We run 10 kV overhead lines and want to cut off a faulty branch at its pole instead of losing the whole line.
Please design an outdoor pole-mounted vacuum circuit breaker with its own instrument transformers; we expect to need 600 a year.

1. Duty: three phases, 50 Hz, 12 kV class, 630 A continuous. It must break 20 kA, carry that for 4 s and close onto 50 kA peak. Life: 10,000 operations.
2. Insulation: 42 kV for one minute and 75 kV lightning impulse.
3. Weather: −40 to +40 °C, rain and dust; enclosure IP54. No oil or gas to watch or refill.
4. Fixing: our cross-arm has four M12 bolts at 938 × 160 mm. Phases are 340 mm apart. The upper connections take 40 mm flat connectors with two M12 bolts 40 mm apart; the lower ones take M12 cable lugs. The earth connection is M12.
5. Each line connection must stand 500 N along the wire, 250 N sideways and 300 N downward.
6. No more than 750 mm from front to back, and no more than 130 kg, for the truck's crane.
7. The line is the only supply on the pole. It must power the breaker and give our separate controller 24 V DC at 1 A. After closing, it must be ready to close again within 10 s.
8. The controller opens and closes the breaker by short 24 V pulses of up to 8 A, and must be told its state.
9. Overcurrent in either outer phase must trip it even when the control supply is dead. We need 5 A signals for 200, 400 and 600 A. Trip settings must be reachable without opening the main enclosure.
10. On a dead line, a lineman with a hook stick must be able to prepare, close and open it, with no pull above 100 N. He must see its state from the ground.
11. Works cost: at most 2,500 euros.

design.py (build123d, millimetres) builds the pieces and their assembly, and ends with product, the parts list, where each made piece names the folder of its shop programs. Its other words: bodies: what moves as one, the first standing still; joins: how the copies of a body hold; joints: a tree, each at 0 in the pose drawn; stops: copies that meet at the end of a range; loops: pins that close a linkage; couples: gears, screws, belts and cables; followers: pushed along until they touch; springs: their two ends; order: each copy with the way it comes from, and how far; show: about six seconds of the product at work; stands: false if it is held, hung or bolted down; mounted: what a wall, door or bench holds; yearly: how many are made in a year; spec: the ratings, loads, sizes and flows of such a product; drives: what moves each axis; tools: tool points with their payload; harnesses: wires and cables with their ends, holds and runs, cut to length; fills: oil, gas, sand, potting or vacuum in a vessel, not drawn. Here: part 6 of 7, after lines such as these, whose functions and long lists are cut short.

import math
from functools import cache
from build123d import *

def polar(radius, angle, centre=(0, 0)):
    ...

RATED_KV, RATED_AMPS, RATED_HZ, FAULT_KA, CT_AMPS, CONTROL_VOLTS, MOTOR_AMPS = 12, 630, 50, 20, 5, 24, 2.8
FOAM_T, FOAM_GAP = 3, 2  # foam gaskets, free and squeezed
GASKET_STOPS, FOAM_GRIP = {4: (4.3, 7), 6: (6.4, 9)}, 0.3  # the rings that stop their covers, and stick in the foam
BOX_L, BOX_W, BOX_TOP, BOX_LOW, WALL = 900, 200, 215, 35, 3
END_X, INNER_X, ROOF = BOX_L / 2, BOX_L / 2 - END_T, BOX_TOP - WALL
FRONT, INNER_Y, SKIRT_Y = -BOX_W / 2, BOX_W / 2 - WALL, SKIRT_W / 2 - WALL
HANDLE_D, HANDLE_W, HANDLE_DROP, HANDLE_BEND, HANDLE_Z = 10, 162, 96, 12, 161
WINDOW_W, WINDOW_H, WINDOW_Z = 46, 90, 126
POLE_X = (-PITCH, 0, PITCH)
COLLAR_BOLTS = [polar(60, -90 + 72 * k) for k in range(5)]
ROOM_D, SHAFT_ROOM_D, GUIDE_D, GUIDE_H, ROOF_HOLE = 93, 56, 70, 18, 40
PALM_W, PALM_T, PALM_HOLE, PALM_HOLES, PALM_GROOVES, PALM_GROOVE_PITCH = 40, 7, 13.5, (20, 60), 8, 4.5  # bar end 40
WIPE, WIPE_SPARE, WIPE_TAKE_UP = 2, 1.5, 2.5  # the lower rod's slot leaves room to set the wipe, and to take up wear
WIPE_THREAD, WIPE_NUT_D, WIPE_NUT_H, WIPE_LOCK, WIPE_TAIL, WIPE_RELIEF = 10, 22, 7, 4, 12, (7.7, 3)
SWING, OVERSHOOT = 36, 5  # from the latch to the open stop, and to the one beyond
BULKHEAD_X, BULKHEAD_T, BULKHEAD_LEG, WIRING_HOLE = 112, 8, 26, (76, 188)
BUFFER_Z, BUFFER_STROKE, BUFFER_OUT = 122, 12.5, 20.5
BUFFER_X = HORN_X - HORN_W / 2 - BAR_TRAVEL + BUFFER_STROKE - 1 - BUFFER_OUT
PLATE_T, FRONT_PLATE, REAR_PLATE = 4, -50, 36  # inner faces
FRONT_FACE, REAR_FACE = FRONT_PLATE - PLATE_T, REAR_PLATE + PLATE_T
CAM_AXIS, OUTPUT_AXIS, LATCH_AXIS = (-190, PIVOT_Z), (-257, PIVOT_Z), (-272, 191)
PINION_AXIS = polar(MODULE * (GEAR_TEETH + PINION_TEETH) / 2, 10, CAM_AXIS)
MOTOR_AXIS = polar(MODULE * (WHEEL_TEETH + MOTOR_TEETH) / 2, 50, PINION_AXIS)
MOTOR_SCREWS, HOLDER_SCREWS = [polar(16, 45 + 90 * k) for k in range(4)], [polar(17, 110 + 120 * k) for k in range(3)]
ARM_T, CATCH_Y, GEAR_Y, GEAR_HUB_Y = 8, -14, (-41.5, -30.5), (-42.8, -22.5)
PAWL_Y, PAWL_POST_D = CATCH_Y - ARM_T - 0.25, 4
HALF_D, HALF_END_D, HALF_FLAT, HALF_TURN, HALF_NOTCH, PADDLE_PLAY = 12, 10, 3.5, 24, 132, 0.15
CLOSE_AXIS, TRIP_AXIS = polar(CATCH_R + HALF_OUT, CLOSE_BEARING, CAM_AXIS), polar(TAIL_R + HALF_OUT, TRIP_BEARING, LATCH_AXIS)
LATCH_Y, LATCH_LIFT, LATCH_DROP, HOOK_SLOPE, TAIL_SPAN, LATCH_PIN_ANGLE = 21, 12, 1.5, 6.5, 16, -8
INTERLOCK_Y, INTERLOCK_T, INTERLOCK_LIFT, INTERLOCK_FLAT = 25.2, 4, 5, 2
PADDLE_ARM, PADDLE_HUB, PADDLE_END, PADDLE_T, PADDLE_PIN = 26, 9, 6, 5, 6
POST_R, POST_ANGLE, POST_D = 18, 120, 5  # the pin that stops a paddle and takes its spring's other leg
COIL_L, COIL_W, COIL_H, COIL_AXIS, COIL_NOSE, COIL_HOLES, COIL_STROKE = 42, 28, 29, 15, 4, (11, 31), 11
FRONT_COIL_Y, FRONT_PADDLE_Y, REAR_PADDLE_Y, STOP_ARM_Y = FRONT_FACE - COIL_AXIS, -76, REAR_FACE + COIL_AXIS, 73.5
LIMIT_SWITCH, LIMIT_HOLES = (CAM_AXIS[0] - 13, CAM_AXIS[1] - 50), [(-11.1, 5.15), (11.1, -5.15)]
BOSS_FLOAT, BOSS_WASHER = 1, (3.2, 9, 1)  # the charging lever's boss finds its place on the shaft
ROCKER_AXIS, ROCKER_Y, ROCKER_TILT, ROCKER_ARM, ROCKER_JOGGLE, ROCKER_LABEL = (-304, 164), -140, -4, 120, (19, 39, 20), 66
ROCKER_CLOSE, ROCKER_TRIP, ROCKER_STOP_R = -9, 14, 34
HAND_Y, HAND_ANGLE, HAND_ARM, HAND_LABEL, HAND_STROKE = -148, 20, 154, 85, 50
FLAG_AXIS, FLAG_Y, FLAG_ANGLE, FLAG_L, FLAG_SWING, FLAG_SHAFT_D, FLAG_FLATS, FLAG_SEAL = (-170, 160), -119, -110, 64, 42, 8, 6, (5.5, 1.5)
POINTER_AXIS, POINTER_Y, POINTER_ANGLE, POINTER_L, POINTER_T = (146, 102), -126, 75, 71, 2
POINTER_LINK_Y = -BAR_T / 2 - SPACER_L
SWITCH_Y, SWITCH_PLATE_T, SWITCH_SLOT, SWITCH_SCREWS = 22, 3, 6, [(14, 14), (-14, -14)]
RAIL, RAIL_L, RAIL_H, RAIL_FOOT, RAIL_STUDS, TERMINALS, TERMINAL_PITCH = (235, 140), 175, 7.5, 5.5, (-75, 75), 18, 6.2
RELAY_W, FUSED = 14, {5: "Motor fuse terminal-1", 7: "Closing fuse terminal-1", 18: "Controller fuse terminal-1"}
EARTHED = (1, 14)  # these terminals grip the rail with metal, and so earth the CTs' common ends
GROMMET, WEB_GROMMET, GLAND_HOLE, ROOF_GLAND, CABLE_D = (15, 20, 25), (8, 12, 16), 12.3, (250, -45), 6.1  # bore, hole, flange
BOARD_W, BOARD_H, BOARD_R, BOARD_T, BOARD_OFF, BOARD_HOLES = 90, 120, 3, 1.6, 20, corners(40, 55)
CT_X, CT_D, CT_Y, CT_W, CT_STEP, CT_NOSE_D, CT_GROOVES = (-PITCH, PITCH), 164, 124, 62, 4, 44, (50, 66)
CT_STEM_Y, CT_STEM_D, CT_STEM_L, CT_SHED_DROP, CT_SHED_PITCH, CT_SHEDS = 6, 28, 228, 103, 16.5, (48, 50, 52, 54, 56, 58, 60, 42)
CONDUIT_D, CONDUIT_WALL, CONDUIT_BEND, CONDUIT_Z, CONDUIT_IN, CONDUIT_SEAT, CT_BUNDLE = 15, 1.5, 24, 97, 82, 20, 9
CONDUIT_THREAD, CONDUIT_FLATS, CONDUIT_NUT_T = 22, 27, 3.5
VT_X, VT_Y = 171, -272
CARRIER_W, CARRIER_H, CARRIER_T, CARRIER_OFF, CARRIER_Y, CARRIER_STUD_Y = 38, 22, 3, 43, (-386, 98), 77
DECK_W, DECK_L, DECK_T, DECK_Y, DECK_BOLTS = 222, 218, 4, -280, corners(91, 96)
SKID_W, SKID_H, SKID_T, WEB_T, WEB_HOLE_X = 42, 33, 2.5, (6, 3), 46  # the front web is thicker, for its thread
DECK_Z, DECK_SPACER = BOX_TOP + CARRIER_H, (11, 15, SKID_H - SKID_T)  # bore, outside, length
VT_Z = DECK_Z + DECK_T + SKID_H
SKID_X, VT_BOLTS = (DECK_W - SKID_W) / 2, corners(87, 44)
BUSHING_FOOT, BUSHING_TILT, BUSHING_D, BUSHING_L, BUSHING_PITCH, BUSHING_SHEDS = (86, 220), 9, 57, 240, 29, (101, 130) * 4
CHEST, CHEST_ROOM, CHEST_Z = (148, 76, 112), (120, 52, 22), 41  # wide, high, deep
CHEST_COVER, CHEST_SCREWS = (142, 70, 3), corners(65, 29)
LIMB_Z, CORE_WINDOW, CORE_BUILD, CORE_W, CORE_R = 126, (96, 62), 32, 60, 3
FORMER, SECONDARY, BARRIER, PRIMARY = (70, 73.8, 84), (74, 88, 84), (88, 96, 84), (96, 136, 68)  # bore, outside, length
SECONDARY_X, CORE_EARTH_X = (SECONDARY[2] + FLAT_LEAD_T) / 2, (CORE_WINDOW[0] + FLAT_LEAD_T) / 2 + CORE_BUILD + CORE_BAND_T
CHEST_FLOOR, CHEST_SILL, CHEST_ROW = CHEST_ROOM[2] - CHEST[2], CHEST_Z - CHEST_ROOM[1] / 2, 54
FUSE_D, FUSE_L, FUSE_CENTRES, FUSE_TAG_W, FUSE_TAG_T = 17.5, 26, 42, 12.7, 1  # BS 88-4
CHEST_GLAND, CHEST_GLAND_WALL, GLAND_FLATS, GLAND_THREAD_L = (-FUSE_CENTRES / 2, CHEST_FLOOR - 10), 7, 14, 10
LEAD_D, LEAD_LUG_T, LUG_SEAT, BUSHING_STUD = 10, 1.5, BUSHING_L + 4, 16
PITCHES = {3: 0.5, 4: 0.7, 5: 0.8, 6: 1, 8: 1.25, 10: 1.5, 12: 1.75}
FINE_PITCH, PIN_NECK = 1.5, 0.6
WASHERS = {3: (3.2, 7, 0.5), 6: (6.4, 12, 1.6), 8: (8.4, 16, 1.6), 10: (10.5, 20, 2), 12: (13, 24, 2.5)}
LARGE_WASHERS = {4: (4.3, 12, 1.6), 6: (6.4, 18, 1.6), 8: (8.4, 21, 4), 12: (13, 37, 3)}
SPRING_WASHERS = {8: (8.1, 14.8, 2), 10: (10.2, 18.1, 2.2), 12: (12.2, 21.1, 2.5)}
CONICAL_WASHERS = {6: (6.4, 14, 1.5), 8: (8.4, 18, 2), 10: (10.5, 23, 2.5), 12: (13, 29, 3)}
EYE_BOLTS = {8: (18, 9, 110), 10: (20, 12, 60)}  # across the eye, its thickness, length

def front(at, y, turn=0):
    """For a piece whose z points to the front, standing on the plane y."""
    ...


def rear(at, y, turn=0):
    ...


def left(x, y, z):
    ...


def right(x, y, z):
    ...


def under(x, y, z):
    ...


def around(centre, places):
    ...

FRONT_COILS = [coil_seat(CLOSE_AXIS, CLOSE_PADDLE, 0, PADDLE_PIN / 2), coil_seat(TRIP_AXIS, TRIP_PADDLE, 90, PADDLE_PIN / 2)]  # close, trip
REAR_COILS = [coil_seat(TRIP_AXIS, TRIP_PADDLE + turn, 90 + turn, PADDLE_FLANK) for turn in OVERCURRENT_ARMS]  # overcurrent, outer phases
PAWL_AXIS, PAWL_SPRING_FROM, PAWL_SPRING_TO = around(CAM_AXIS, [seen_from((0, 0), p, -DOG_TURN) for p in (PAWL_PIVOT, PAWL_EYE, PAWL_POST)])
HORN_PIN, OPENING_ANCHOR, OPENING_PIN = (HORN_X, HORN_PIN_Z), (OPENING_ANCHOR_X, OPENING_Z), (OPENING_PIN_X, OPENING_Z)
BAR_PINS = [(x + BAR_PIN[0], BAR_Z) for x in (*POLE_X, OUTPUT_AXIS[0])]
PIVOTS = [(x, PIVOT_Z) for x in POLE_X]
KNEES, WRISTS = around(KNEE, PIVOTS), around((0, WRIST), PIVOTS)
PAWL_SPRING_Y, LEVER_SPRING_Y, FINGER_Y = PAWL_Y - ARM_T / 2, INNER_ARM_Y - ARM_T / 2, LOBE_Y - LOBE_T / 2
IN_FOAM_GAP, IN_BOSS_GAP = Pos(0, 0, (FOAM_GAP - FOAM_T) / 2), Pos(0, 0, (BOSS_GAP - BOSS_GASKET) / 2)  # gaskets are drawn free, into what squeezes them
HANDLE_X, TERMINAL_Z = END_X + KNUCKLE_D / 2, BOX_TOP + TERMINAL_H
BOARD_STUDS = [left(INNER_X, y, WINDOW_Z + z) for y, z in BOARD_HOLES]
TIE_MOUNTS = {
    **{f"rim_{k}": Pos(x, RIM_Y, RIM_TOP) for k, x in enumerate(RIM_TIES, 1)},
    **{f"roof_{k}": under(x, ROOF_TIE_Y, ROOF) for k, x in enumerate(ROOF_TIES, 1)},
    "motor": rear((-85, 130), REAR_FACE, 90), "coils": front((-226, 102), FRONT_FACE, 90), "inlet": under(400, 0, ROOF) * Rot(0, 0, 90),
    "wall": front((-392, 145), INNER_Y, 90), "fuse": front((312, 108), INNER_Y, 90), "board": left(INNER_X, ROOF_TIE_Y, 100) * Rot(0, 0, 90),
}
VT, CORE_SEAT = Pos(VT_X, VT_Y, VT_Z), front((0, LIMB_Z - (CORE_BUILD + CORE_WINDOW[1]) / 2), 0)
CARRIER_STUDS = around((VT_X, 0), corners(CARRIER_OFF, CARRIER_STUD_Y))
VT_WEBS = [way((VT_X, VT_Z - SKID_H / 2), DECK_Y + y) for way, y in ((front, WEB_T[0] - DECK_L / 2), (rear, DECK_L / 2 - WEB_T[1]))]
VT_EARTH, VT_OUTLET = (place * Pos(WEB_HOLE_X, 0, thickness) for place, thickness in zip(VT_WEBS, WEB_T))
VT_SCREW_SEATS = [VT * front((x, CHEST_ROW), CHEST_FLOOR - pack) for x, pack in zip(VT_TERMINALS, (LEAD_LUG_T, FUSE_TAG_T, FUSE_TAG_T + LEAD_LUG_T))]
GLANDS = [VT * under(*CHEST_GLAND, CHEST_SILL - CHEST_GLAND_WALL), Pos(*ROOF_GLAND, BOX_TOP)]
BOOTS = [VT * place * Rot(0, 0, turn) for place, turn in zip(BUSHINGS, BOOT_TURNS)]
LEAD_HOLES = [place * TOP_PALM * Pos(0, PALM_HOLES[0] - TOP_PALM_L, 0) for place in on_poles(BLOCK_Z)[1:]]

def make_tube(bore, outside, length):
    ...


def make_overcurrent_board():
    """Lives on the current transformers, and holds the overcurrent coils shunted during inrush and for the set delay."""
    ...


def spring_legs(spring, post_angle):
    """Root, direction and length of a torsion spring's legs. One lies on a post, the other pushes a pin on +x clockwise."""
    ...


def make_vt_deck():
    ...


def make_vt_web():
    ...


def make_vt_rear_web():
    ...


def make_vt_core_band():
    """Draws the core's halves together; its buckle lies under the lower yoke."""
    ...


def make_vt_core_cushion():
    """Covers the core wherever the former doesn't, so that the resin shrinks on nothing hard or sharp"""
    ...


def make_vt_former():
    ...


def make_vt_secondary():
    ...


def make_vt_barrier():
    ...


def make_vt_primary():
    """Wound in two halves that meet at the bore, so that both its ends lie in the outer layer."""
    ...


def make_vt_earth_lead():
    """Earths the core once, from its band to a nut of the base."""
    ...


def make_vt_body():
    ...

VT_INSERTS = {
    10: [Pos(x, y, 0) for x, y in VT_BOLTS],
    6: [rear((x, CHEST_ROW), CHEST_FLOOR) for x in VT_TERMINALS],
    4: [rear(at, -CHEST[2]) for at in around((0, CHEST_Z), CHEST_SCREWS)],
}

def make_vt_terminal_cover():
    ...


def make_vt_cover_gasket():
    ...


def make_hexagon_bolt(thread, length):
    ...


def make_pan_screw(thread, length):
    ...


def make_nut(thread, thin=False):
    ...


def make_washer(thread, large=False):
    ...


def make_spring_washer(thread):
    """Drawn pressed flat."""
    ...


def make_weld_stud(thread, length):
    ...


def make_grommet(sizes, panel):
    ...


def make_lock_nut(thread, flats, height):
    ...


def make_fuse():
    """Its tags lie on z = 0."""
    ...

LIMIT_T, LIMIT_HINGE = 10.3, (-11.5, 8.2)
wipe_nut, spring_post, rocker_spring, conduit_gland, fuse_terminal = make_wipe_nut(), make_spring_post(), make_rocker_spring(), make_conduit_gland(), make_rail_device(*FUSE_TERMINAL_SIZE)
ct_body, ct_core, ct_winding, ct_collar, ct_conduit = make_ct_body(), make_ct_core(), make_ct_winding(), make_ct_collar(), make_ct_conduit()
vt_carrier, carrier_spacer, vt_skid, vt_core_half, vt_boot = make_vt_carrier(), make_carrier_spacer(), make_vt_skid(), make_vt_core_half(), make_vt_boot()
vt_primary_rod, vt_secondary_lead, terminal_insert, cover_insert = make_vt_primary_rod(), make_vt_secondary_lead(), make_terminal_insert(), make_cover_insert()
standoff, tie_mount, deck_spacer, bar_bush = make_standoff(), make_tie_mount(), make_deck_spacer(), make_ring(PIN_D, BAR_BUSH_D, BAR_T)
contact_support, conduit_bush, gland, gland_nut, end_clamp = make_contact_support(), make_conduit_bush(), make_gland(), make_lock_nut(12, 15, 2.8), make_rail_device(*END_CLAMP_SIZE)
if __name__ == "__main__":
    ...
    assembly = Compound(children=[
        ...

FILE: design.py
        *[place * tie_mount for place in TIE_MOUNTS.values()],  # Cable tie mount

        right(BULKHEAD_X + BULKHEAD_T, *WIRING_HOLE) * make_grommet(GROMMET, BULKHEAD_T),  # Bulkhead grommet-1
        *[place * gland for place in GLANDS],  # Cable gland
        *[place * under(0, 0, -wall) * gland_nut for place, wall in zip(GLANDS, (CHEST_GLAND_WALL, WALL))],  # Gland nut
        left(INNER_X - 1 - BOARD_OFF, 0, WINDOW_Z) * make_overcurrent_board(),  # Overcurrent board-1
        *[place * make_weld_stud(3, 6) for place in BOARD_STUDS],  # Board stud
        *[place * Pos(0, 0, 1) * standoff for place in BOARD_STUDS],  # Standoff
        *[place * Pos(0, 0, 1 + BOARD_OFF + BOARD_T) * make_pan_screw(3, 6) for place in BOARD_STUDS],  # Board screw

        *[Pos(x, CT_Y, TERMINAL_Z) * ct_body for x in CT_X],  # CT body
        *[front((x, TERMINAL_Z), CT_Y) * ct_core for x in CT_X],  # CT core
        *[front((x, TERMINAL_Z), CT_Y) * ct_winding for x in CT_X],  # CT winding
        *[rear((x, TERMINAL_Z), CT_Y + CT_W / 2 + CT_STEP) * ct_collar for x in CT_X],  # CT collar
        *[Pos(x, CT_Y + CT_STEM_Y, CONDUIT_Z) * ct_conduit for x in CT_X],  # CT conduit
        *[front((x, CONDUIT_Z), INNER_Y) * conduit_gland for x in CT_X],  # Conduit gland
        *[rear((x, CONDUIT_Z), -FRONT) * make_lock_nut(CONDUIT_THREAD, CONDUIT_FLATS, CONDUIT_NUT_T) for x in CT_X],  # Conduit nut
        *[front((x, CONDUIT_Z), CONDUIT_IN) * conduit_bush for x in CT_X],  # Conduit bush

        *[Pos(VT_X + side * CARRIER_OFF, 0, BOX_TOP) * vt_carrier for side in (-1, 1)],  # VT carrier
        *[under(x, y, ROOF) * make_hexagon_bolt(8, 50) for x, y in CARRIER_STUDS],  # Carrier stud
        *[Pos(x, y, BOX_TOP) * carrier_spacer for x, y in CARRIER_STUDS],  # Carrier spacer
        *[Pos(x, y, DECK_Z) * make_washer(8) for x, y in CARRIER_STUDS],  # Carrier washer
        *[Pos(x, y, DECK_Z + WASHERS[8][2]) * make_nut(8) for x, y in CARRIER_STUDS],  # Carrier nut
        Pos(VT_X, DECK_Y, DECK_Z) * make_vt_deck(),  # VT deck-1
        *[Location((VT_X, DECK_Y, DECK_Z + DECK_T), (0, 0, turn)) * Pos(SKID_X, 0, 0) * vt_skid for turn in (180, 0)],  # VT skid
        VT_WEBS[0] * make_vt_web(),  # VT web-1
        VT_WEBS[1] * make_vt_rear_web(),  # VT rear web-1
        VT_OUTLET * make_grommet(WEB_GROMMET, WEB_T[1]),  # Web grommet-1
        VT_EARTH * make_washer(6),  # VT earth washer-1
        VT_EARTH * Pos(0, 0, WASHERS[6][2]) * make_hexagon_bolt(6, 12),  # VT earth screw-1
        *[Pos(VT_X + x, DECK_Y + y, DECK_Z + DECK_T) * deck_spacer for x, y in DECK_BOLTS],  # Deck spacer
        *[under(VT_X + x, DECK_Y + y, DECK_Z) * make_hexagon_bolt(10, 55) for x, y in DECK_BOLTS],  # Deck bolt
        *[Pos(VT_X + x, DECK_Y + y, VT_Z) * make_washer(10) for x, y in DECK_BOLTS],  # Deck washer
        *[Pos(VT_X + x, DECK_Y + y, VT_Z + WASHERS[10][2]) * make_nut(10) for x, y in DECK_BOLTS],  # Deck nut
        *[VT * under(x, y, -SKID_T) * make_hexagon_bolt(10, 20) for x, y in VT_BOLTS],  # VT bolt
        VT * make_vt_body(),  # VT body-1
        *[VT * Rot(0, 0, turn) * CORE_SEAT * vt_core_half for turn in (180, 0)],  # VT core half
        VT * CORE_SEAT * make_vt_core_band(),  # VT core band-1
        VT * CORE_SEAT * make_vt_core_cushion(),  # VT core cushion-1
        VT * Pos(CORE_EARTH_X, 0, 0) * make_vt_earth_lead(),  # VT earth lead-1
        VT * right(-FORMER[2] / 2, 0, LIMB_Z) * make_vt_former(),  # VT former-1
        VT * right(-SECONDARY[2] / 2, 0, LIMB_Z) * make_vt_secondary(),  # VT secondary-1
        VT * right(-BARRIER[2] / 2, 0, LIMB_Z) * make_vt_barrier(),  # VT barrier-1
        VT * right(-PRIMARY[2] / 2, 0, LIMB_Z) * make_vt_primary(),  # VT primary-1
        *[VT * Rot(0, 0, turn) * vt_primary_rod for turn in (180, 0)],  # VT primary rod
        *[VT * Pos(side * SECONDARY_X, 0, 0) * vt_secondary_lead for side in (-1, 1)],  # VT secondary lead
        *[VT * place * terminal_insert for place in VT_INSERTS[6]],  # Terminal insert
        VT * front((SECONDARY_X - FUSE_CENTRES / 2, CHEST_ROW), CHEST_FLOOR) * make_fuse(),  # Fuse-1
        *[place * make_washer(6) for place in VT_SCREW_SEATS],  # VT terminal washer
        *[place * Pos(0, 0, WASHERS[6][2]) * make_pan_screw(6, 12) for place in VT_SCREW_SEATS],  # VT terminal screw
        *[VT * place * cover_insert for place in VT_INSERTS[4]],  # Cover insert
        VT * front((0, CHEST_Z), -CHEST[2]) * IN_FOAM_GAP * make_vt_cover_gasket(),  # VT cover gasket-1
        *[VT * place * under(0, 0, 0) * make_tube(*GASKET_STOPS[4], FOAM_GAP) for place in VT_INSERTS[4]],  # VT cover stop
        VT * front((0, CHEST_Z), -CHEST[2] - FOAM_GAP) * make_vt_terminal_cover(),  # VT terminal cover-1
        *[VT * place * under(0, 0, -FOAM_GAP - CHEST_COVER[2]) * make_pan_screw(4, 10) for place in VT_INSERTS[4]],  # VT cover screw
        *[place * Pos(0, 0, BUSHING_L) * make_nut(8, thin=True) for place in BOOTS],  # Bushing seat nut
        *[place * Pos(0, 0, LUG_SEAT + LEAD_LUG_T) * make_nut(8) for place in BOOTS],  # Bushing nut
        *[place * vt_boot for place in BOOTS],  # VT boot
        *[place * at * make_washer(8, large=True) for at in (Pos(0, 0, LEAD_LUG_T), under(0, 0, -PALM_T)) for place in LEAD_HOLES],  # Lead washer
        *[place * Pos(0, 0, LARGE_WASHERS[8][2] + LEAD_LUG_T) * make_hexagon_bolt(8, 45) for place in LEAD_HOLES],  # Lead bolt
        *[place * under(0, 0, -PALM_T - LARGE_WASHERS[8][2]) * make_spring_washer(8) for place in LEAD_HOLES],  # Lead lock washer
        *[place * under(0, 0, -PALM_T - LARGE_WASHERS[8][2] - SPRING_WASHERS[8][2]) * make_nut(8) for place in LEAD_HOLES],  # Lead nut
    ])


# Product

PHASES = {1: "A", 2: "B", 3: "C"}
LEFT, RIGHT, AHEAD, BEHIND, BELOW, ABOVE = [-1, 0, 0], [1, 0, 0], [0, -1, 0], [0, 1, 0], [0, 0, -1], [0, 0, 1]

COATED, PLATED, STRONG = ("mild steel S235", "#b1b4b9 paint"), ("mild steel S235", "zinc steel"), ("structural steel S355", "zinc steel")
TURNED, HARDENED, SPRING = ("steel C45", "zinc steel"), ("alloy steel 42CrMo4", "blackened steel"), ("spring steel", "blackened steel")
STAINLESS, STAINLESS_BAR, VACUUM_STEEL = ("stainless steel 304", "stainless steel"), ("stainless steel 303", "stainless steel"), ("stainless steel 304L", "stainless steel")
BRASS, BRONZE, ALUMINIUM = ("brass C360", "brass"), ("phosphor bronze", "bronze"), ("aluminium 5052-H32", "aluminium")
COPPER, TINNED, VACUUM_COPPER, WINDING = ("copper ETP", "copper"), ("copper ETP", "tin"), ("copper OFHC", "copper"), ("copper winding", "copper")
EPOXY, CORE_STEEL, GASKET = ("cast epoxy", "#5e5954 plastic"), ("grain-oriented electrical steel", "grey paint"), ("rubber EPDM", "black rubber")
GREY_SILICONE, ACETAL, ORANGE = ("silicone HTV", "#5e5954 plastic"), ("acetal (POM)", "white plastic"), "#f5481c plastic"
GREEN, RED, CREAM = "#1f9a78 paint", "#c42a34 paint", "#e6c860 paint"

MADE = {
    COATED: "Box shell, Left end plate, Right end plate, Long rim, Short rim, Switch plate, Lifting lug, Isolator pad, Position plate, Handle knuckle, Spring post, Bottom cover, Setting lid",
    (STRONG[0], COATED[1]): "Bulkhead, Handle",
    (STAINLESS[0], COATED[1]): "Earth boss",
    PLATED: "Crank cheek, Pointer link, Cam spacer, Pointer lobe, Trip paddle, Overcurrent paddle, Rocker arm, Return arm, Position arm, Pointer finger, VT carrier, VT deck, VT skid, VT web, VT rear web, Deck spacer, Carrier spacer, "
            "Front latch spacer, Rear latch spacer, Front hub spacer, Rear hub spacer",
    STRONG: "Pole crank, Output lever, Toggle link, Crank link, Drive bar, Interlock link, Front frame plate, Rear frame plate, Closing paddle",
    TURNED: "Rod stud, Lower rod, Spring sleeve, Wipe nut, Pivot pin, Stop pin, Bar pin, Opening pin, Link spacer, Pillar, Lifter pillar, Pawl lifter, Bearing housing, Backstop housing, Clutch holder",
    (STRONG[0], "blackened steel"): "Spring crank",
    ("steel C45", "blackened steel"): "Cam shaft, Spring sheave",
    HARDENED: "Closing cam, Closing latch arm, Drive pawl, Closing half shaft, Trip half shaft, Trip latch, Charging gear, Motor wheel, Motor pinion, Link pin, Latch axle, Output axle",
    SPRING: "Contact spring, Opening spring, Closing spring, Half shaft spring, Latch spring, Latch return spring",
    STAINLESS: "Rocker, Charging lever, Pull ring, CT conduit, Pawl spring, Lever spring, Pointer spring, Rocker spring",
    ("stainless steel 440C", "stainless steel"): "Lever shaft",
    ("case-hardening steel 16MnCr5", "blackened steel"): "Pinion shaft, Roller pin, Crank pin",
    ("stainless steel 17-4PH", "stainless steel"): "Rocker shaft",
    STAINLESS_BAR: "Position shaft, Charge pointer shaft",
    (STAINLESS[0], "#e2b422 paint"): "Position pointer, Charge pointer",
    VACUUM_STEEL: "Vapour shield, Shield cup, Contact support",
    ("nickel alloy Kovar", "nickel-plated"): "End cup",
    ("stainless steel 316L", "stainless steel"): "Bellows",
    BRASS: "Base insert, Collar insert, Rod insert, Terminal insert, Cover insert",
    (BRASS[0], "nickel-plated"): "Shaft boss, Lever boss, Pointer boss",
    BRONZE: "Crank hub",
    ALUMINIUM: "Nameplate, End label",
    (ALUMINIUM[0], GREEN): "Charge plate",
    (ALUMINIUM[0], RED): "Position label",
    (ALUMINIUM[0], "#c4bc3c paint"): "Lifting label",
    (STAINLESS[0], "black paint"): "Earth tag",
    COPPER: "Stem clamp, VT primary rod, VT secondary lead, VT earth lead",
    ("laminated busbar copper", "copper"): "Flexible link",
    TINNED: "Terminal rod, Lower terminal, Top terminal",
    VACUUM_COPPER: "Fixed stem, Moving stem, Contact cup",
    ("copper-chromium contact", "copper"): "Contact",
    ("ceramic Al2O3", "white ceramic"): "Envelope",
    WINDING: "CT winding, VT primary, VT secondary",
    CORE_STEEL: "CT core, VT core half",
    EPOXY: "Lower insulator, Upper insulator, Insulating rod, CT body",
    (EPOXY[0], ORANGE): "VT body",
    GREY_SILICONE: "Cushion, VT core cushion, Terminal sleeve",
    (GREY_SILICONE[0], ORANGE): "VT boot",
    GASKET: "Boss gasket, Pointer gasket",
    ("foam", GASKET[1]): "Cover gasket, Lid gasket, VT cover gasket",  # closed-cell EPDM
    ACETAL: "Rod guide",
    ("phenolic laminate", "brown plastic"): "Stem guide",
    ("vulcanised fibre", "black plastic"): "Lever gasket",
    ("G10 laminate", "#b5b25a plastic"): "CT collar",
    (EPOXY[0], "brown plastic"): "VT former",
    ("insulation winding", "tan plastic"): "VT barrier",
    ("phenolic laminate", "black plastic"): "VT terminal cover",
    ("FR4", "green plastic"): "Overcurrent board",
}
# Screws and nuts that have no spring washer or lock nut, and carry no current, are set with medium-strength thread locker
STANDARD = {
    "ISO4017 M4x8": "Front coil screw, Rear coil screw", "ISO4017 M6x12": "VT earth screw", "ISO4017 M6x16": "Tie screw", "ISO4017 M8x30": "Top clamp screw", "ISO4017 M8x45": "Lead bolt",
    "ISO4017 M8x50": "Carrier stud", "ISO4017 M10x20": "Link bolt, VT bolt", "ISO4017 M10x25": "Base bolt", "ISO4017 M10x55": "Deck bolt", "ISO4017 M12x25": "Earth bolt",
    "ISO4762 M4x10": "Motor screw, Auxiliary screw", "ISO4762 M4x12": "Holder screw, Backstop screw", "ISO4762 M6x25": "Lower clamp screw", "ISO4762 M8x25": "Collar screw",
    "ISO7045 M3x6": "Board screw", "ISO7045 M3x16": "Lever boss screw", "ISO7045 M3x20": "Limit screw", "ISO7045 M4x10": "VT cover screw",
    "ISO7045 M6x12": "VT terminal screw", "ISO4026 M5x8": "Pinion set screw",
    "ISO4032 M3": "Limit nut", "ISO4032 M4": "Rail nut, Mounting nut, Socket nut", "ISO4032 M6": "Bond nut, Earth stud nut", "ISO4032 M8": "Frame nut, Carrier nut, Bushing nut, Lead nut, Top clamp nut, Tension nut", "ISO4032 M10": "Anchor nut, Deck nut",
    "ISO4035 M8": "Bushing seat nut, Tension lock nut", "ISO4035 M10": "Anchor lock nut", "ISO4035 M12": "Rod lock nut, Spring nut", "ISO4035 M12x1.5": "Breather nut", "ISO4035 M14x1.5": "Buffer nut, Boss nut", "DIN1587 M6": "Pointer nut", "DIN1587 M8": "Shaft nut",
    "ISO7089 M3": "Limit washer", "ISO7089 M6": "Bond washer, Earth stud washer, Pointer washer, VT earth washer, VT terminal washer", "ISO7089 M8": "Shaft washer, Carrier washer, Collar washer", "ISO7089 M10": "Deck washer, Half shaft washer", "ISO7089 M12": "Earth washer",
    "DIN6799 6": "Pointer clip", "DIN6799 8": "Link clip, Stop clip, Bar clip, Lobe clip, Paddle clip, Roller clip", "DIN6799 9": "Sheave clip", "DIN6799 12": "Pivot clip",
    "RIVET 2x2.3": "Position rivet", "RIVET 2x3.8": "Label rivet", "RIVET 3x3.8": "Plate rivet",
    "ORING 130x3": "Base seal", "ORING 98x2": "Collar seal", "ORING 9x1.5": "Shaft seal", "ORING 5.5x1.5": "Pointer seal", "BEARING 6004": "Bearing inner ring, Bearing outer ring",
}


def each(name, count, batch=1):
    """The copies of one pole, or of another batch of that count."""
    return [f"{name}-{count * (batch - 1) + k + 1}" for k in range(count)]


def named(names, number=1):
    return [f"{name}-{number}" for name in names.split(", ")]


def spot(at, y=0):
    return [at[0], y, at[1]]


def thread(diameter, start, end, male=False, pitch=None):
    """Between two points, or two heights on the piece's axis."""
    start, end = (list(at) if isinstance(at, tuple) else [0, 0, at] for at in (start, end))
    return {"male": male, "d": diameter, "pitch": pitch or PITCHES[diameter], "from": start, "to": end}


def made(shape, material, finish, **more):
    return {"folder": shape.lower().replace(" ", "_"), "material": material, "finish": finish, **more}


def unit(name, material, finish, grams, *threads):
    return {"bought": name, "material": material, "finish": finish, "grams": grams, **({"threads": list(threads)} if threads else {})}


def weld_stud(diameter, length):
    return unit(f"weld stud M{diameter} x {length}, ISO 13918 PT, steel 4.8, copper plated", *PLATED, round(0.005 * diameter**2 * length, 1), thread(diameter, 2, length, male=True))


def sealing_screw(head, diameter, length, grams):
    return unit(f"{head} head sealing screw M{diameter} x {length}, stainless A2, with an O-ring under its head", *STAINLESS, grams, thread(diameter, 0, -length, male=True))


def gasket_stop(size, grams):
    return unit("spacer ring {} x {} x {}, stainless A2".format(*GASKET_STOPS[size], FOAM_GAP), *STAINLESS, grams)


def grooved_pin(diameter, length, kind="grooved at one end, ISO 8745", steel="steel"):
    return unit(f"grooved pin {diameter} x {length}, {steel}, {kind}", "steel", "zinc steel", round(0.0061 * diameter**2 * length, 1))


def large_washer(size, grams, kind="large or penny washer ISO7093"):
    return unit(f"{kind} M{size}, {LARGE_WASHERS[size][1]} x {LARGE_WASHERS[size][2]}, zinc steel", *PLATED, grams)


def spring_washer(size, grams):
    return unit("spring lock washer M{}, DIN 127 B, {} x {} x {}".format(size, *SPRING_WASHERS[size]), SPRING[0], "zinc steel", grams)


def conical_washer(size, grams):
    return unit("conical spring washer M{}, DIN 6796, {} x {} x {}, stainless spring steel".format(size, *CONICAL_WASHERS[size]), "stainless spring steel 301", STAINLESS[1], grams)


def eye_bolt(size, grams):
    across, _, length = EYE_BOLTS[size]
    return unit(f"eye bolt DIN 444 LB M{size} x {length}, steel 8.8, zinc-plated", "bolt steel 23MnB4", "zinc steel", grams, thread(size, -length, -across / 2 - 3, male=True))


def grommet(sizes, panel, grams):
    return unit(f"rubber grommet for a {sizes[1]} mm hole, {sizes[1]} x {sizes[0]}, {panel} mm panel", *GASKET, grams)


def terminal(number):
    """The copy that is that terminal of the strip."""
    if number in FUSED:
        return FUSED[number]
    return f"Earth terminal-{EARTHED.index(number) + 1}" if number in EARTHED else f"Rail terminal-{number - sum(n < number for n in (*EARTHED, *FUSED))}"


def mounts(*names):
    """The cable tie mounts whose names begin so."""
    return [f"Cable tie mount-{k}" for k, name in enumerate(TIE_MOUNTS, 1) if name.startswith(names)]


MOTOR, BUFFER = "planetary gear motor 42 mm, 24 V, 60 rpm, 5 N m", "industrial shock absorber M14 x 1.5, stroke 12.5, 30 N m"
RELEASE, OVERCURRENT = "push solenoid actuator DC 24 V 7 A, stroke 11, 40 N, short duty", "overcurrent release solenoid actuator AC 5 A, 3 ohm, stroke 11, 25 N"
LIMIT, AUXILIARY = "lever microswitch V3, roller lever 25 mm, 16 A 250 V", "rotary auxiliary switch, 3 make contacts and 1 break contact, 10 A 250 V"
BACKSTOP = "one-way sprag ball bearing CSK20, 20 x 47 x 14, 50 N m"
PIN_STEEL = "alloy steel hardened to 45 HRC"
COIL_THREADS = [thread(4, (-back, 0, 0), (-back, 0, 5)) for back in COIL_HOLES]

PIECES = {
    **{name: made(name, *stock) for stock, names in MADE.items() for name in names.split(", ")},
    **{f"{colour} phase cap": made("Phase cap", GREY_SILICONE[0], f"{shade} plastic") for colour, shade in (("Yellow", "#f2dc3a"), ("Green", "#0f8f8c"), ("Red", "#e0382a"))},
    **{f"{word} label": made("Hand label", ALUMINIUM[0], shade) for word, shade in (("Open", GREEN), ("Close", RED), ("Charge", CREAM))},
    "Trip stop arm": made("Closing paddle", *STRONG),
    **{name: {"bought": size} for size, names in STANDARD.items() for name in names.split(", ")},
    "Board stud": weld_stud(3, 6), "Rail stud": weld_stud(4, 8), "Mounting stud": weld_stud(4, 10), "Earth stud": weld_stud(6, 12), "Bond stud": weld_stud(6, 20),
    "Wall stud": unit("plain weld pin 8 x 12, ISO 13918 UT, steel 4.8", *PLATED, 4.7), "Frame stud": weld_stud(8, 16),
    "Boss screw": sealing_screw("pan", 3, 16, 1.1), "Lid screw": sealing_screw("pan", 4, 8, 1.6), "Socket screw": sealing_screw("pan", 4, 10, 1.8), "Cover screw": sealing_screw("hexagon", 6, 10, 4.3),
    "Cover stop": gasket_stop(6, 0.5), "Lid stop": gasket_stop(4, 0.4), "VT cover stop": gasket_stop(4, 0.4),
    "Cam roller": unit("needle support roller RSTO6 without inner ring, 10 x 19 x 9.8", "bearing steel 100Cr6", "steel", 13),
    "Latch roller": unit("needle support roller RNA22/6-2RS without inner ring, 10 x 19 x 11.8", "bearing steel 100Cr6", "steel", 18),
    "Sheave bearing": unit("drawn cup needle bearing HK1210, 12 x 16 x 10", "bearing steel 100Cr6", "steel", 4.6),
    "Earth lock washer": unit("spring lock washer M12, DIN 127 B, {} x {} x {}, stainless spring steel".format(*SPRING_WASHERS[12]), "stainless spring steel 301", STAINLESS[1], 3.8),
    "Tie washer": large_washer(6, 2.8), "Seat washer": large_washer(12, 22),
    **dict.fromkeys(("Rail washer", "Mounting washer"), large_washer(4, 1.2, "thick washer DIN 7349")), "Lead washer": large_washer(8, 9.1, "thick washer DIN 7349"),
    "Base washer": spring_washer(10, 2.5), "Frame washer": spring_washer(8, 1.6), "Lead lock washer": spring_washer(8, 1.6),
    "Lower clamp washer": conical_washer(6, 1.4), "Top clamp washer": conical_washer(8, 3.1), "Link washer": conical_washer(10, 6.5), "Stud washer": conical_washer(12, 12.4),
    "Lever boss washer": unit("bonded sealing washer M3, {} x {} x {}, stainless A2 with EPDM".format(*BOSS_WASHER), *STAINLESS, 0.4),
    "Wipe set screw": unit("brass-tipped set screw M4 x 6, steel 45H", "steel", "blackened steel", 0.4, thread(WIPE_LOCK, 0, -6, male=True)),
    "Backstop outer ring": unit(BACKSTOP, "bearing steel 100Cr6", "steel", 85), "Backstop inner ring": unit(BACKSTOP, "bearing steel 100Cr6", "steel", 35),
    "Motor": unit(MOTOR, "steel", "zinc steel", 340),
    "Motor gearbox": unit(MOTOR, "steel", "steel", 350, *[thread(4, (x, y, 0), (x, y, -8)) for x, y in MOTOR_SCREWS]),
    "Motor shaft": unit(MOTOR, "steel", "steel", 12),
    "Buffer": unit(BUFFER, "steel", "blackened steel", 57, thread(14, -3, -63.4, male=True, pitch=1.5)),
    "Buffer rod": unit(BUFFER, "steel", "steel", 7),
    "Release coil": unit(RELEASE, "steel", "zinc steel", 130, *COIL_THREADS),
    "Release plunger": unit(RELEASE, "steel", "steel", 24),
    "Overcurrent coil": unit(OVERCURRENT, "steel", "zinc steel", 130, *COIL_THREADS),
    "Overcurrent plunger": unit(OVERCURRENT, "steel", "steel", 24),
    "Limit switch": unit(LIMIT, "PBT-GF30", "black plastic", 6.1),
    "Limit switch lever": unit(LIMIT, *STAINLESS, 0.8),
    "Auxiliary switch": unit(AUXILIARY, "PA6-GF30", "black plastic", 110, *[thread(4, (x, -z, 0), (x, -z, 9)) for x, z in SWITCH_SCREWS]),
    "Auxiliary rotor": unit(AUXILIARY, *ACETAL, 12),
    "Control socket": unit("circular panel connector, 14 pins, 10 A 250 V, square flange 52 with gasket, IP67", "aluminium 6061-T6", "black paint", 85, thread(39, 7, 24, male=True, pitch=1.5)),
    "Socket cap": unit("screw cap M39 x 1.5 for a circular connector, IP67", "PA6", "black plastic", 25, thread(39, 0, 17, pitch=1.5)),
    "Terminal rail": unit(f"DIN rail 35 x 7.5, slotted, {RAIL_L} long", *PLATED, 56),
    "Rail terminal": unit("rail terminal 4 mm2 32 A", "PA6", "grey plastic", 8.7),
    "Earth terminal": unit("rail earth terminal 4 mm2, green-yellow", "PA6", "#8fb52a plastic", 13),
    "Motor fuse terminal": unit("rail fuse terminal 4 mm2, with a 5 x 20 time-lag fuse 4 A", "PA6", "black plastic", 19),
    "Closing fuse terminal": unit("rail fuse terminal 4 mm2, with a 5 x 20 time-lag fuse 2.5 A", "PA6", "black plastic", 19),
    "Controller fuse terminal": unit("rail fuse terminal 4 mm2, with a 5 x 20 time-lag fuse 2 A", "PA6", "black plastic", 19),
    "End clamp": unit("snap-on end stop for DIN rail 35", "PA6", "grey plastic", 5),
    "Power supply": unit(f"enclosed slim power supply, AC 90 to 264 V to DC {CONTROL_VOLTS} V 350 W, 14.6 A, 220 x 62 x 31", "aluminium 5052-H32", "aluminium", 680),
    "Fuse": unit("fuse link 6 A 240 V, BS 88-4, bolted tags at 42 centres", "ceramic Al2O3", "white ceramic", 22),
    "VT core band": unit("core banding strap 19 x 0.3 with its buckle, tinned steel", "steel DC01", "tin", 30) | {"flexible": True},
    "Cable gland": unit("brass cable gland M12 x 1.5, long thread, cable 3 to 6.5 mm, IP68", "brass", "nickel-plated", 17, thread(12, 0, -GLAND_THREAD_L, male=True, pitch=FINE_PITCH)),
    "Gland nut": unit("brass locknut M12 x 1.5, 15 across flats", "brass", "nickel-plated", 1.5, thread(12, 0, 2.8, pitch=FINE_PITCH)),
    "Conduit gland": unit("brass compression gland M22 x 1.5 for 15 mm tube, with olive and O-ring", "brass", "nickel-plated", 58, thread(CONDUIT_THREAD, 0, -8, male=True, pitch=FINE_PITCH)),
    "Conduit nut": unit("brass earthing locknut M22 x 1.5, with teeth that cut through paint", "brass", "nickel-plated", 7, thread(CONDUIT_THREAD, 0, CONDUIT_NUT_T, pitch=FINE_PITCH)),
    "Anti-pump relay": unit("interface relay 24 V 10 A", "PA6", "blue plastic", 70),
    "Cable tie mount": unit("self-adhesive cable tie mount 20 x 15", "ABS", "white plastic", 0.8),
    "Breather": unit("membrane vent plug M12 x 1.5, IP67", "PA6", "grey plastic", 3, thread(12, 0, -10, male=True, pitch=1.5)),
    "Bulkhead grommet": grommet(GROMMET, BULKHEAD_T, 2.6), "Web grommet": grommet(WEB_GROMMET, WEB_T[1], 1),
    "Conduit bush": unit("rubber cable bush for a 12 mm bore, 12 x 9, flange 16", *GASKET, 0.8),
    "Standoff": unit("hexagon standoff M3 x 20, female-female, 5.5 across flats, brass", *BRASS, 3.5, thread(3, 0, BOARD_OFF / 2), thread(3, BOARD_OFF, BOARD_OFF / 2)),
    "Anchor bolt": eye_bolt(10, 50), "Tension bolt": eye_bolt(8, 50),
    "Cam key": unit("parallel key DIN6885 A 6 x 6 x 25, steel C45", "steel C45", "steel", 6.7),
    "Crank circlip": unit("shaft circlip DIN 471 20 x 1.2", *SPRING, 1.3) | {"flexible": True},
    "Gear bush": unit("wrapped composite bush 20 x 23 x 20", "steel", "bronze", 15),
    "Bar bush": unit("wrapped composite bush 10 x 12 x 10", "steel", "bronze", 2.6),
    "Pinion bush": unit("flanged sintered bush 12 x 18 x 8, flange 24 x 3", "sintered bronze", "bronze", 11),
    "Half shaft bush": unit("flanged composite bush 10 x 12 x 7, flange 18", "steel", "bronze", 2.8),
    "Drive clutch": unit("drawn cup roller clutch 12 x 18 x 16, one-way bearing, 12 N m", "steel", "steel", 11),
    "Holding clutch": unit("drawn cup roller clutch with bearings 12 x 18 x 26, one-way bearing, 12 N m", "steel", "steel", 18),
    "Pawl pin": grooved_pin(PADDLE_PIN, 16, steel=PIN_STEEL), "Stop arm pin": grooved_pin(PADDLE_PIN, 16), "Interlock pin": grooved_pin(PADDLE_PIN, 14),
    "Closing post": grooved_pin(POST_D, 30), "Latch post": grooved_pin(POST_D, 14), "Trip post": grooved_pin(POST_D, 40), "Paddle pin": grooved_pin(PADDLE_PIN, 36, "grooved in the middle, ISO 8742", PIN_STEEL),
    "Pawl post": grooved_pin(PAWL_POST_D, 16, "with a neck, DIN 1469"), "Pointer post": grooved_pin(POST_D, 14, "with a neck, DIN 1469"),
    "Latch return post": grooved_pin(POST_D, 26, "with a neck, DIN 1469"),
    "Wheel pin": unit("slotted spring pin ISO 8752 4 x 24, heavy duty, 11.24 kN", *SPRING, 1.5),
    "Arm pin": unit("slotted spring pin ISO 8752 4 x 20, heavy duty, 11.24 kN", *SPRING, 1.2),
    "Finger pin": unit("slotted spring pin ISO 8752 3 x 12, heavy duty, 6.32 kN", *SPRING, 0.4),
    "Hook pin": unit("slotted spring pin ISO 8752 3 x 8, heavy duty, 6.32 kN", *SPRING, 0.3),
    "Finger hook pin": unit("slotted spring pin ISO 8752 3 x 6, heavy duty, 6.32 kN", *SPRING, 0.2),
}
IN_THE_WEATHER = (
    "Collar screw, Collar washer, Lower clamp screw, Top clamp screw, Top clamp nut, Lever boss screw, Shaft nut, Shaft washer, Pointer nut, Pointer washer, Lead bolt, Lead nut, Earth bolt, Earth washer, Bond nut, Bond washer, "
    "Carrier stud, Carrier nut, Carrier washer, Deck bolt, Deck nut, Deck washer, VT bolt, VT earth screw, VT earth washer, VT cover screw"
)
for name in IN_THE_WEATHER.split(", "):
    PIECES[name]["finish"] = "stainless steel"

COILS = {"closing coil": ("Release", 1, FRONT_COILS[0], FRONT_COIL_Y), "trip coil": ("Release", 2, FRONT_COILS[1], FRONT_COIL_Y),
         "overcurrent coil A": ("Overcurrent", 1, REAR_COILS[0], REAR_PADDLE_Y), "overcurrent coil C": ("Overcurrent", 2, REAR_COILS[1], REAR_PADDLE_Y)}

BODIES = {
    "frame": [],
    "output lever": [*each("Output lever", 2), "Crank hub-4", *named("Roller pin, Cam roller, Latch roller, Roller clip"), *named("Link pin, Link clip", 8)],
    "drive bar": [*named("Drive bar, Opening pin"), *each("Bar bush", 4)],
    "crank link": [*each("Crank link", 2), *named("Link pin, Link clip", 7)],
    **{f"crank {p}": [*each("Pole crank", 2, k), f"Crank hub-{k}", *(named("Bar pin, Bar clip", k - 1) if k > 1 else [])] for k, p in PHASES.items()},
    **{f"toggle {p}": [*each("Toggle link", 2, k), *named("Link pin, Link clip", k), *named("Link pin, Link clip", k + 3)] for k, p in PHASES.items()},
    **{f"sleeve {p}": [f"Spring sleeve-{k}"] for k, p in PHASES.items()},
    **{f"contact {p}": named("Contact, Contact support, Contact cup, Moving stem, Shield cup, Stem clamp, Stud washer, Rod stud, Insulating rod, Rod insert, Rod lock nut, Spring nut, Seat washer, Lower rod, Wipe nut, Wipe set screw", k) for k, p in PHASES.items()},
    "pointer link": ["Pointer link-1", *each("Link spacer", 2), *each("Bar pin", 2, 2), *each("Bar clip", 2, 2)],
    "position pointer": [*named("Position shaft, Position pointer, Position arm, Auxiliary rotor"), "Bar bush-5", *named("Shaft seal, Shaft washer, Shaft nut, Arm pin", 3)],
    "buffer": ["Buffer rod-1"],
    "charging gear": named("Charging gear, Gear bush"),
    "cam shaft": [*named("Cam shaft, Cam key, Closing cam, Cam spacer, Closing latch arm, Pawl pin, Pawl post, Spring crank, Crank circlip, Crank pin, Spring sheave, Sheave bearing, Sheave clip, Pointer lobe, Lobe clip"), *named("Bearing inner ring, Backstop inner ring")],
    "pawl": ["Drive pawl-1", "Hook pin-3"],
    "pinion": named("Pinion shaft, Motor wheel, Wheel pin, Drive clutch"),
    "motor": named("Motor shaft, Motor pinion, Pinion set screw"),
    "charging lever": [*named("Lever shaft, Charging lever, Charge label, Return arm"), "Hook pin-4", "Pull ring-3", *each("Label rivet", 2, 3), *named("Shaft seal, Shaft washer, Shaft nut, Arm pin", 2)],
    "rocker": [*named("Rocker shaft, Rocker, Open label, Close label, Rocker arm, Shaft seal, Shaft washer, Shaft nut, Arm pin"), "Hook pin-2", *each("Pull ring", 2), *each("Label rivet", 4)],
    "charge pointer": named("Charge pointer shaft, Charge pointer, Pointer finger, Finger pin, Finger hook pin, Pointer seal, Pointer clip, Pointer washer, Pointer nut"),
    "closing half shaft": named("Closing half shaft, Closing paddle, Paddle pin, Paddle clip"),
    "trip half shaft": [*named("Trip half shaft, Trip stop arm, Stop arm pin, Half shaft washer"), *each("Paddle clip", 5)[1:]],
    "overcurrent paddle": ["Overcurrent paddle-1"],
    "trip paddle": ["Trip paddle-1", "Paddle pin-2"],
    "trip latch": named("Trip latch, Hook pin"),
    "interlock": named("Interlock link, Interlock pin"),
    **{coil: [f"{kind} plunger-{k}"] for coil, (kind, k, _, _) in COILS.items()},
    "limit lever": ["Limit switch lever-1"],
    "left handle": ["Handle-1"],
    "right handle": ["Handle-2"],
}


def joined(how, base, *copies):
    return [[copy, base, how] for copy in copies]


def pole_joins(k):
    stem, fixed, bottle, upper = named("Moving stem, Fixed stem, Envelope, Upper insulator", k)
    return [
        *joined("braze", stem, *named("Contact cup, Shield cup", k)), *joined("braze", fixed, *named("Contact cup, Shield cup, End cup", k + 3)),
        *[[*named(pair, n), "braze"] for pair in ("Contact, Contact cup", "Contact support, Contact cup") for n in (k, k + 3)],
        *joined("braze", bottle, *named("End cup, Vapour shield", k), f"End cup-{k + 3}"),
        [*named("Bellows, End cup", k), "braze"], [f"Stem guide-{k}", upper, "glue"],  # the bellows is brazed to the moving shield cup too
        *[[f"Cushion-{k}", copy, "overmould"] for copy in (bottle, f"End cup-{k}", f"End cup-{k + 3}")],
        *[[upper, copy, "overmould"] for copy in (*named("Cushion, Terminal rod", k), fixed, *each("Collar insert", 5, k))],
        *[[f"Lower insulator-{k}", copy, "overmould"] for copy in each("Base insert", 4, k)],
        *[[f"Insulating rod-{k}", copy, "overmould"] for copy in named("Rod stud, Rod insert", k)],
        *joined("press", f"Crank hub-{k}", *each("Pole crank", 2, k)),
    ]


VT_NUTS = ["Terminal insert-3", *each("Cover insert", 4), *each("Base insert", 4, 4)]
VT_CAST_IN = [*each("VT primary rod", 2), *each("VT secondary lead", 2), *each("Terminal insert", 2), *VT_NUTS]
ON_THE_RAIL = [*map(terminal, range(1, TERMINALS + 1)), "Anti-pump relay-1", *each("End clamp", 2)]
JOINS = [
    *joined("weld", "Box shell-1", *named("Left end plate, Right end plate, Bulkhead, Position plate"), *each("Long rim", 2), *each("Lifting lug", 4), *each("Isolator pad", 2)),
    *joined("weld", "Box shell-1", *each("Frame stud", 5), *each("Wall stud", 3), *each("Spring post", 3), *each("Carrier stud", 4), *each("Rail stud", 2), *each("Mounting stud", 4), "Earth stud-1"),
    # The rims are welded from inside, away from the cover.
    *joined("weld", "Left end plate-1", *named("Short rim, Earth boss, Bond stud"), *each("Handle knuckle", 2)),

    *joined("weld", "Right end plate-1", "Short rim-2", *each("Handle knuckle", 2, 2), *each("Board stud", 4)),
    ["Switch plate-1", "Bulkhead-1", "weld"], ["End label-1", "Left end plate-1", "glue"], *joined("glue", "Box shell-1", *each("Lifting label", 2)),
    *[join for k in PHASES for join in pole_joins(k)],
    *joined("press", "Crank hub-4", *each("Output lever", 2)), *joined("press", "Drive bar-1", *each("Bar bush", 4), "Opening pin-1"), ["Bar bush-5", "Position arm-1", "press"],
    *joined("press", "Front frame plate-1", *named("Bearing housing, Pinion bush"), *each("Half shaft bush", 2), *named("Closing post, Pointer post")),
    *joined("press", "Rear frame plate-1", *each("Half shaft bush", 2, 2), *named("Trip post, Latch post, Latch return post")),
    *[[f"{kind} outer ring-1", f"{kind} housing-1", "press"] for kind in ("Bearing", "Backstop")],
    *joined("press", "Cam shaft-1", *named("Bearing inner ring, Backstop inner ring, Closing cam, Cam spacer, Closing latch arm")),
    *joined("press", "Closing latch arm-1", *named("Pawl pin, Pawl post")),
    *[[*named(pair), "press"] for pair in (
        "Pawl lifter, Lifter pillar", "Gear bush, Charging gear", "Drive clutch, Motor wheel", "Holding clutch, Clutch holder", "Paddle pin, Closing paddle",
        "Stop arm pin, Trip stop arm", "Interlock pin, Interlock link", "Wheel pin, Pinion shaft", "Finger pin, Charge pointer shaft", "Finger hook pin, Pointer finger", "Sheave bearing, Spring sheave",
    )],
    *[[f"Arm pin-{k + 1}", shaft, "press"] for k, shaft in enumerate(named("Rocker shaft, Lever shaft, Position shaft"))],
    *[[f"Hook pin-{k + 1}", fork, "press"] for k, fork in enumerate(named("Trip latch, Rocker arm, Drive pawl, Return arm"))],
    ["Paddle pin-2", "Trip paddle-1", "press"], ["Crank pin-1", "Spring crank-1", "weld"],
    *joined("weld", "Rocker-1", *each("Pull ring", 2)), ["Pull ring-3", "Charging lever-1", "weld"],
    *joined("glue", "Box shell-1", *mounts("roof", "inlet", "wall", "fuse")), *joined("glue", "Long rim-2", *mounts("rim")), *joined("glue", "Right end plate-1", *mounts("board")),
    *joined("glue", "Rear frame plate-1", *mounts("motor")), *joined("glue", "Front frame plate-1", *mounts("coils")),
    [*named("Bulkhead grommet, Bulkhead"), "snap"], [*named("Web grommet, VT rear web"), "snap"], *joined("snap", "Terminal rail-1", *ON_THE_RAIL),
    *[[*named(pair, k), how] for k in (1, 2) for pair, how in (("CT winding, CT core", "glue"), ("CT body, CT winding", "overmould"), ("CT conduit, CT body", "glue"), ("Conduit bush, CT conduit", "press"))],
    *joined("press", "VT body-1", *each("VT boot", 2)),  # stretched on
    *joined("weld", "VT deck-1", *each("VT carrier", 2)), *[[plate, skid, "weld"] for plate in named("VT web, VT rear web") for skid in each("VT skid", 2)],
    *[[*named(pair), "glue"] for pair in ("VT secondary, VT former", "VT barrier, VT secondary", "VT primary, VT barrier")],
    *[[f"VT secondary lead-{k}", end, "solder"] for k in (1, 2) for end in ("VT secondary-1", f"Terminal insert-{k}")], *joined("solder", "VT primary-1", *each("VT primary rod", 2)),
    *[["VT core band-1", half, "tie"] for half in each("VT core half", 2)],  # drawn tight and locked in its buckle
    *[["VT earth lead-1", end, "solder"] for end in ("VT core band-1", "Base insert-16")],
    *[["VT core cushion-1", copy, "overmould"] for copy in ("VT core band-1", *each("VT core half", 2))],
    *[["VT body-1", copy, "overmould"] for copy in (*named("VT former, VT secondary, VT barrier, VT primary, VT core cushion, VT earth lead"), *VT_CAST_IN)],
]


def hinge(name, at, y, span=None, on="frame", moves=None, **more):
    return {"name": name, "type": "hinge", "on": on, "moves": moves or name, "at": spot(at, y), "axis": AHEAD, **({"range": list(span)} if span else {}), **more}


def slide(name, at, axis, span, on="frame", **more):
    return {"name": name, "type": "slide", "on": on, "moves": name, "at": at, "axis": axis, "range": list(span), **more}


OPEN, RELEASED, TRIP_COILS = {"breaker": -SWING}, {"closing coil": COIL_STROKE, "breaker": OVERSHOOT}, list(COILS)[1:]
JOINTS = [
    hinge("breaker", OUTPUT_AXIS, 0, (-SWING, OVERSHOOT), moves="output lever", after={"trip coil": COIL_STROKE}, holds_by=named("Trip latch, Latch roller")),
    hinge("drive bar", BAR_PINS[3], 0, on="output lever"),
    hinge("crank link", BAR_PINS[3], 0, on="output lever"),
    *[joint for k, p in enumerate(PHASES.values()) for joint in (
        hinge(f"crank {p}", PIVOTS[k], 0),
        hinge(f"toggle {p}", KNEES[k], 0, on=f"crank {p}"),
        slide(f"sleeve {p}", [POLE_X[k], 0, BOX_TOP + GUIDE_H / 2], ABOVE, (-11.5, 1)),
        slide(f"contact {p}", [POLE_X[k], 0, BOX_TOP], ABOVE, (-WIPE_SPARE, WIPE), on=f"sleeve {p}"),
    )],
    hinge("pointer link", HORN_PIN, POINTER_LINK_Y, on="drive bar"),
    hinge("position pointer", POINTER_AXIS, FRONT),
    slide("buffer", [BUFFER_X, 0, BUFFER_Z], LEFT, (0, BUFFER_STROKE)),
    hinge("charge", CAM_AXIS, GEAR_Y[1], moves="charging gear", after=RELEASED),
    hinge("closing stroke", CAM_AXIS, GEAR_Y[1], on="charging gear", moves="cam shaft", after=RELEASED),  # the gear takes the shaft along by dog and pawl, one way only
    hinge("pawl", PAWL_AXIS, PAWL_SPRING_Y, (0, 15), on="cam shaft"),
    hinge("pinion", PINION_AXIS, FRONT_PLATE),
    hinge("motor", MOTOR_AXIS, FRONT_PLATE),
    hinge("charging lever", PINION_AXIS, FRONT, (-HAND_STROKE, 0), holds_by="hand"),
    hinge("rocker", ROCKER_AXIS, FRONT, (ROCKER_CLOSE, ROCKER_TRIP), after=OPEN, holds_by="hand"),
    hinge("charge pointer", FLAG_AXIS, FRONT, (0, FLAG_SWING + 3)),
    hinge("closing half shaft", CLOSE_AXIS, 0, (0, HALF_TURN)),
    hinge("trip paddle", TRIP_AXIS, FRONT_PADDLE_Y, (0, HALF_TURN)),
    hinge("overcurrent paddle", TRIP_AXIS, REAR_PADDLE_Y, (0, HALF_TURN)),
    hinge("trip latch", LATCH_AXIS, LATCH_Y, (-2.5, LATCH_LIFT + 1)),
    hinge("trip half shaft", TRIP_AXIS, 0, (0, HALF_TURN)),
    hinge("interlock", LATCH_AXIS, INTERLOCK_Y, (-1.5, INTERLOCK_LIFT + 3)),
    *[slide(coil, spot(face, y), spot(polar(1, way)), (0, COIL_STROKE), **({"after": OPEN} if coil == "closing coil" else {})) for coil, (_, _, (face, way), y) in COILS.items()],
    hinge("limit lever", around(LIMIT_SWITCH, [LIMIT_HINGE])[0], REAR_FACE + LIMIT_T / 2, (-6.8, 0)),
    hinge("left handle", (-HANDLE_X, HANDLE_Z), 0, slack=True, holds_by="hand"),
    hinge("right handle", (HANDLE_X, HANDLE_Z), 0, slack=True, holds_by="hand"),
]


def follower(joint, toward, *copies):
    return {"joint": joint, "between": list(copies), "toward": toward}


def spring(copy, body, start, other, end):
    return {"copy": copy, "from": [body, start], "to": [other, end]}


def torsion(copy, seat, sizes, post_angle, body):
    post, pin = (list((seat * Pos(root + way * length)).position) for root, way, length in spring_legs(sizes, post_angle))
    return spring(copy, "frame", post, body, pin)


def put(copies, way=None, travel=40, **more):
    return {"put": [copies] if isinstance(copies, str) else copies, **({"from": list(way), "travel": travel} if way else {}), **more}


def led(copies, *path):
    return put(copies, path=[list(move) for move in path])


def in_turn(copies, way, travel=40):
    return [put(copy, way, travel) for copy in copies]


def group(name, first, *steps):
    return {"group": name, "steps": [put(first), *steps]}


def facing(place):
    return list(Plane(place).z_dir)


def pole_steps(k, p):
    return [
        group(f"moving contact {p}", f"Moving stem-{k}", *in_turn(named("Shield cup, Bellows", k), BELOW, 90), *in_turn(named("Contact cup, Contact support, Contact", k), ABOVE)),
        group(f"fixed contact {p}", f"Fixed stem-{k}", *in_turn(named("Shield cup, Contact cup, Contact support, Contact", k + 3), BELOW, 60), put(f"End cup-{k + 3}", ABOVE, 90)),
        group(f"operating rod {p}", named("Rod stud, Rod insert", k), put(f"Insulating rod-{k}", in_place="poured"), put(f"Stud washer-{k}", ABOVE)),
        group(  # the spring nut draws the contact spring down on the bench
            f"lower rod {p}", f"Lower rod-{k}", *in_turn(named("Spring sleeve, Wipe nut", k), BELOW, 100), put(f"Wipe set screw-{k}", LEFT),
            *in_turn(named("Contact spring, Seat washer, Spring nut, Rod lock nut", k), ABOVE, 90),
        ),
        group(f"lower insulator {p}", each("Base insert", 4, k), put(f"Lower insulator-{k}", in_place="poured"), put(f"Collar seal-{k}", ABOVE), put(f"Base seal-{k}", BELOW)),
        group(
            f"pole {p}", f"Envelope-{k}", put(f"Vapour shield-{k}", ABOVE, 110), *in_turn([f"@moving contact {p}", f"End cup-{k}"], BELOW, 90), put(f"@fixed contact {p}", ABOVE, 70),
            put(f"Cushion-{k}", in_place="poured"), put([f"Terminal rod-{k}", *each("Collar insert", 5, k)], BELOW), put(f"Upper insulator-{k}", in_place="poured"), led(f"Stem guide-{k}", (0, 0, -41.5), (0, -8, 0), (0, 0, -70)),
            led(f"Stem clamp-{k}", (0, 0, -16), (0, -8, 0), (0, 0, -70)), *in_turn([*named("Flexible link, Link washer, Link bolt", k), f"@operating rod {p}", f"@lower rod {p}"], BELOW, 100),
            put(f"@lower insulator {p}", BELOW, 290), *[led(copy, (0, 0, -28), (x, y, 0)) for name in ("Collar washer", "Collar screw") for copy, (x, y) in zip(each(name, 5, k), COLLAR_BOLTS)],
            put(f"Rod guide-{k}", BELOW, 130), put(f"Terminal sleeve-{k}", BEHIND, 160),
        ),
        group(
            f"crank set {p}", f"Crank hub-{k}",
            *in_turn(named("Pole crank, Toggle link", 2 * k - 1), AHEAD), *in_turn(named("Pole crank, Toggle link", 2 * k), BEHIND), put(f"Link pin-{k}", AHEAD, 50), put(f"Link clip-{k}", LEFT),
            put(f"Crank cheek-{2 * k - 1}", AHEAD), put(f"Crank cheek-{2 * k}", BEHIND), put(f"Pivot pin-{k}", AHEAD, 70), put(f"Pivot clip-{k}", BELOW, 60),
            *([put(each("Stop pin", 2), AHEAD, 70), put(each("Stop clip", 2), BELOW, 20)] if p == "B" else []),
        ),
        put(f"@pole {p}", ABOVE, 100), put(f"@crank set {p}", BELOW, 220), *in_turn([each("Base washer", 4, k), each("Base bolt", 4, k)], BELOW, 240),
        led(f"Link pin-{k + 3}", (0, -50, 0), (0, 0, -200)), led(f"Link clip-{k + 3}", (-22, 0, 0), (0, 0, -200)),
    ]
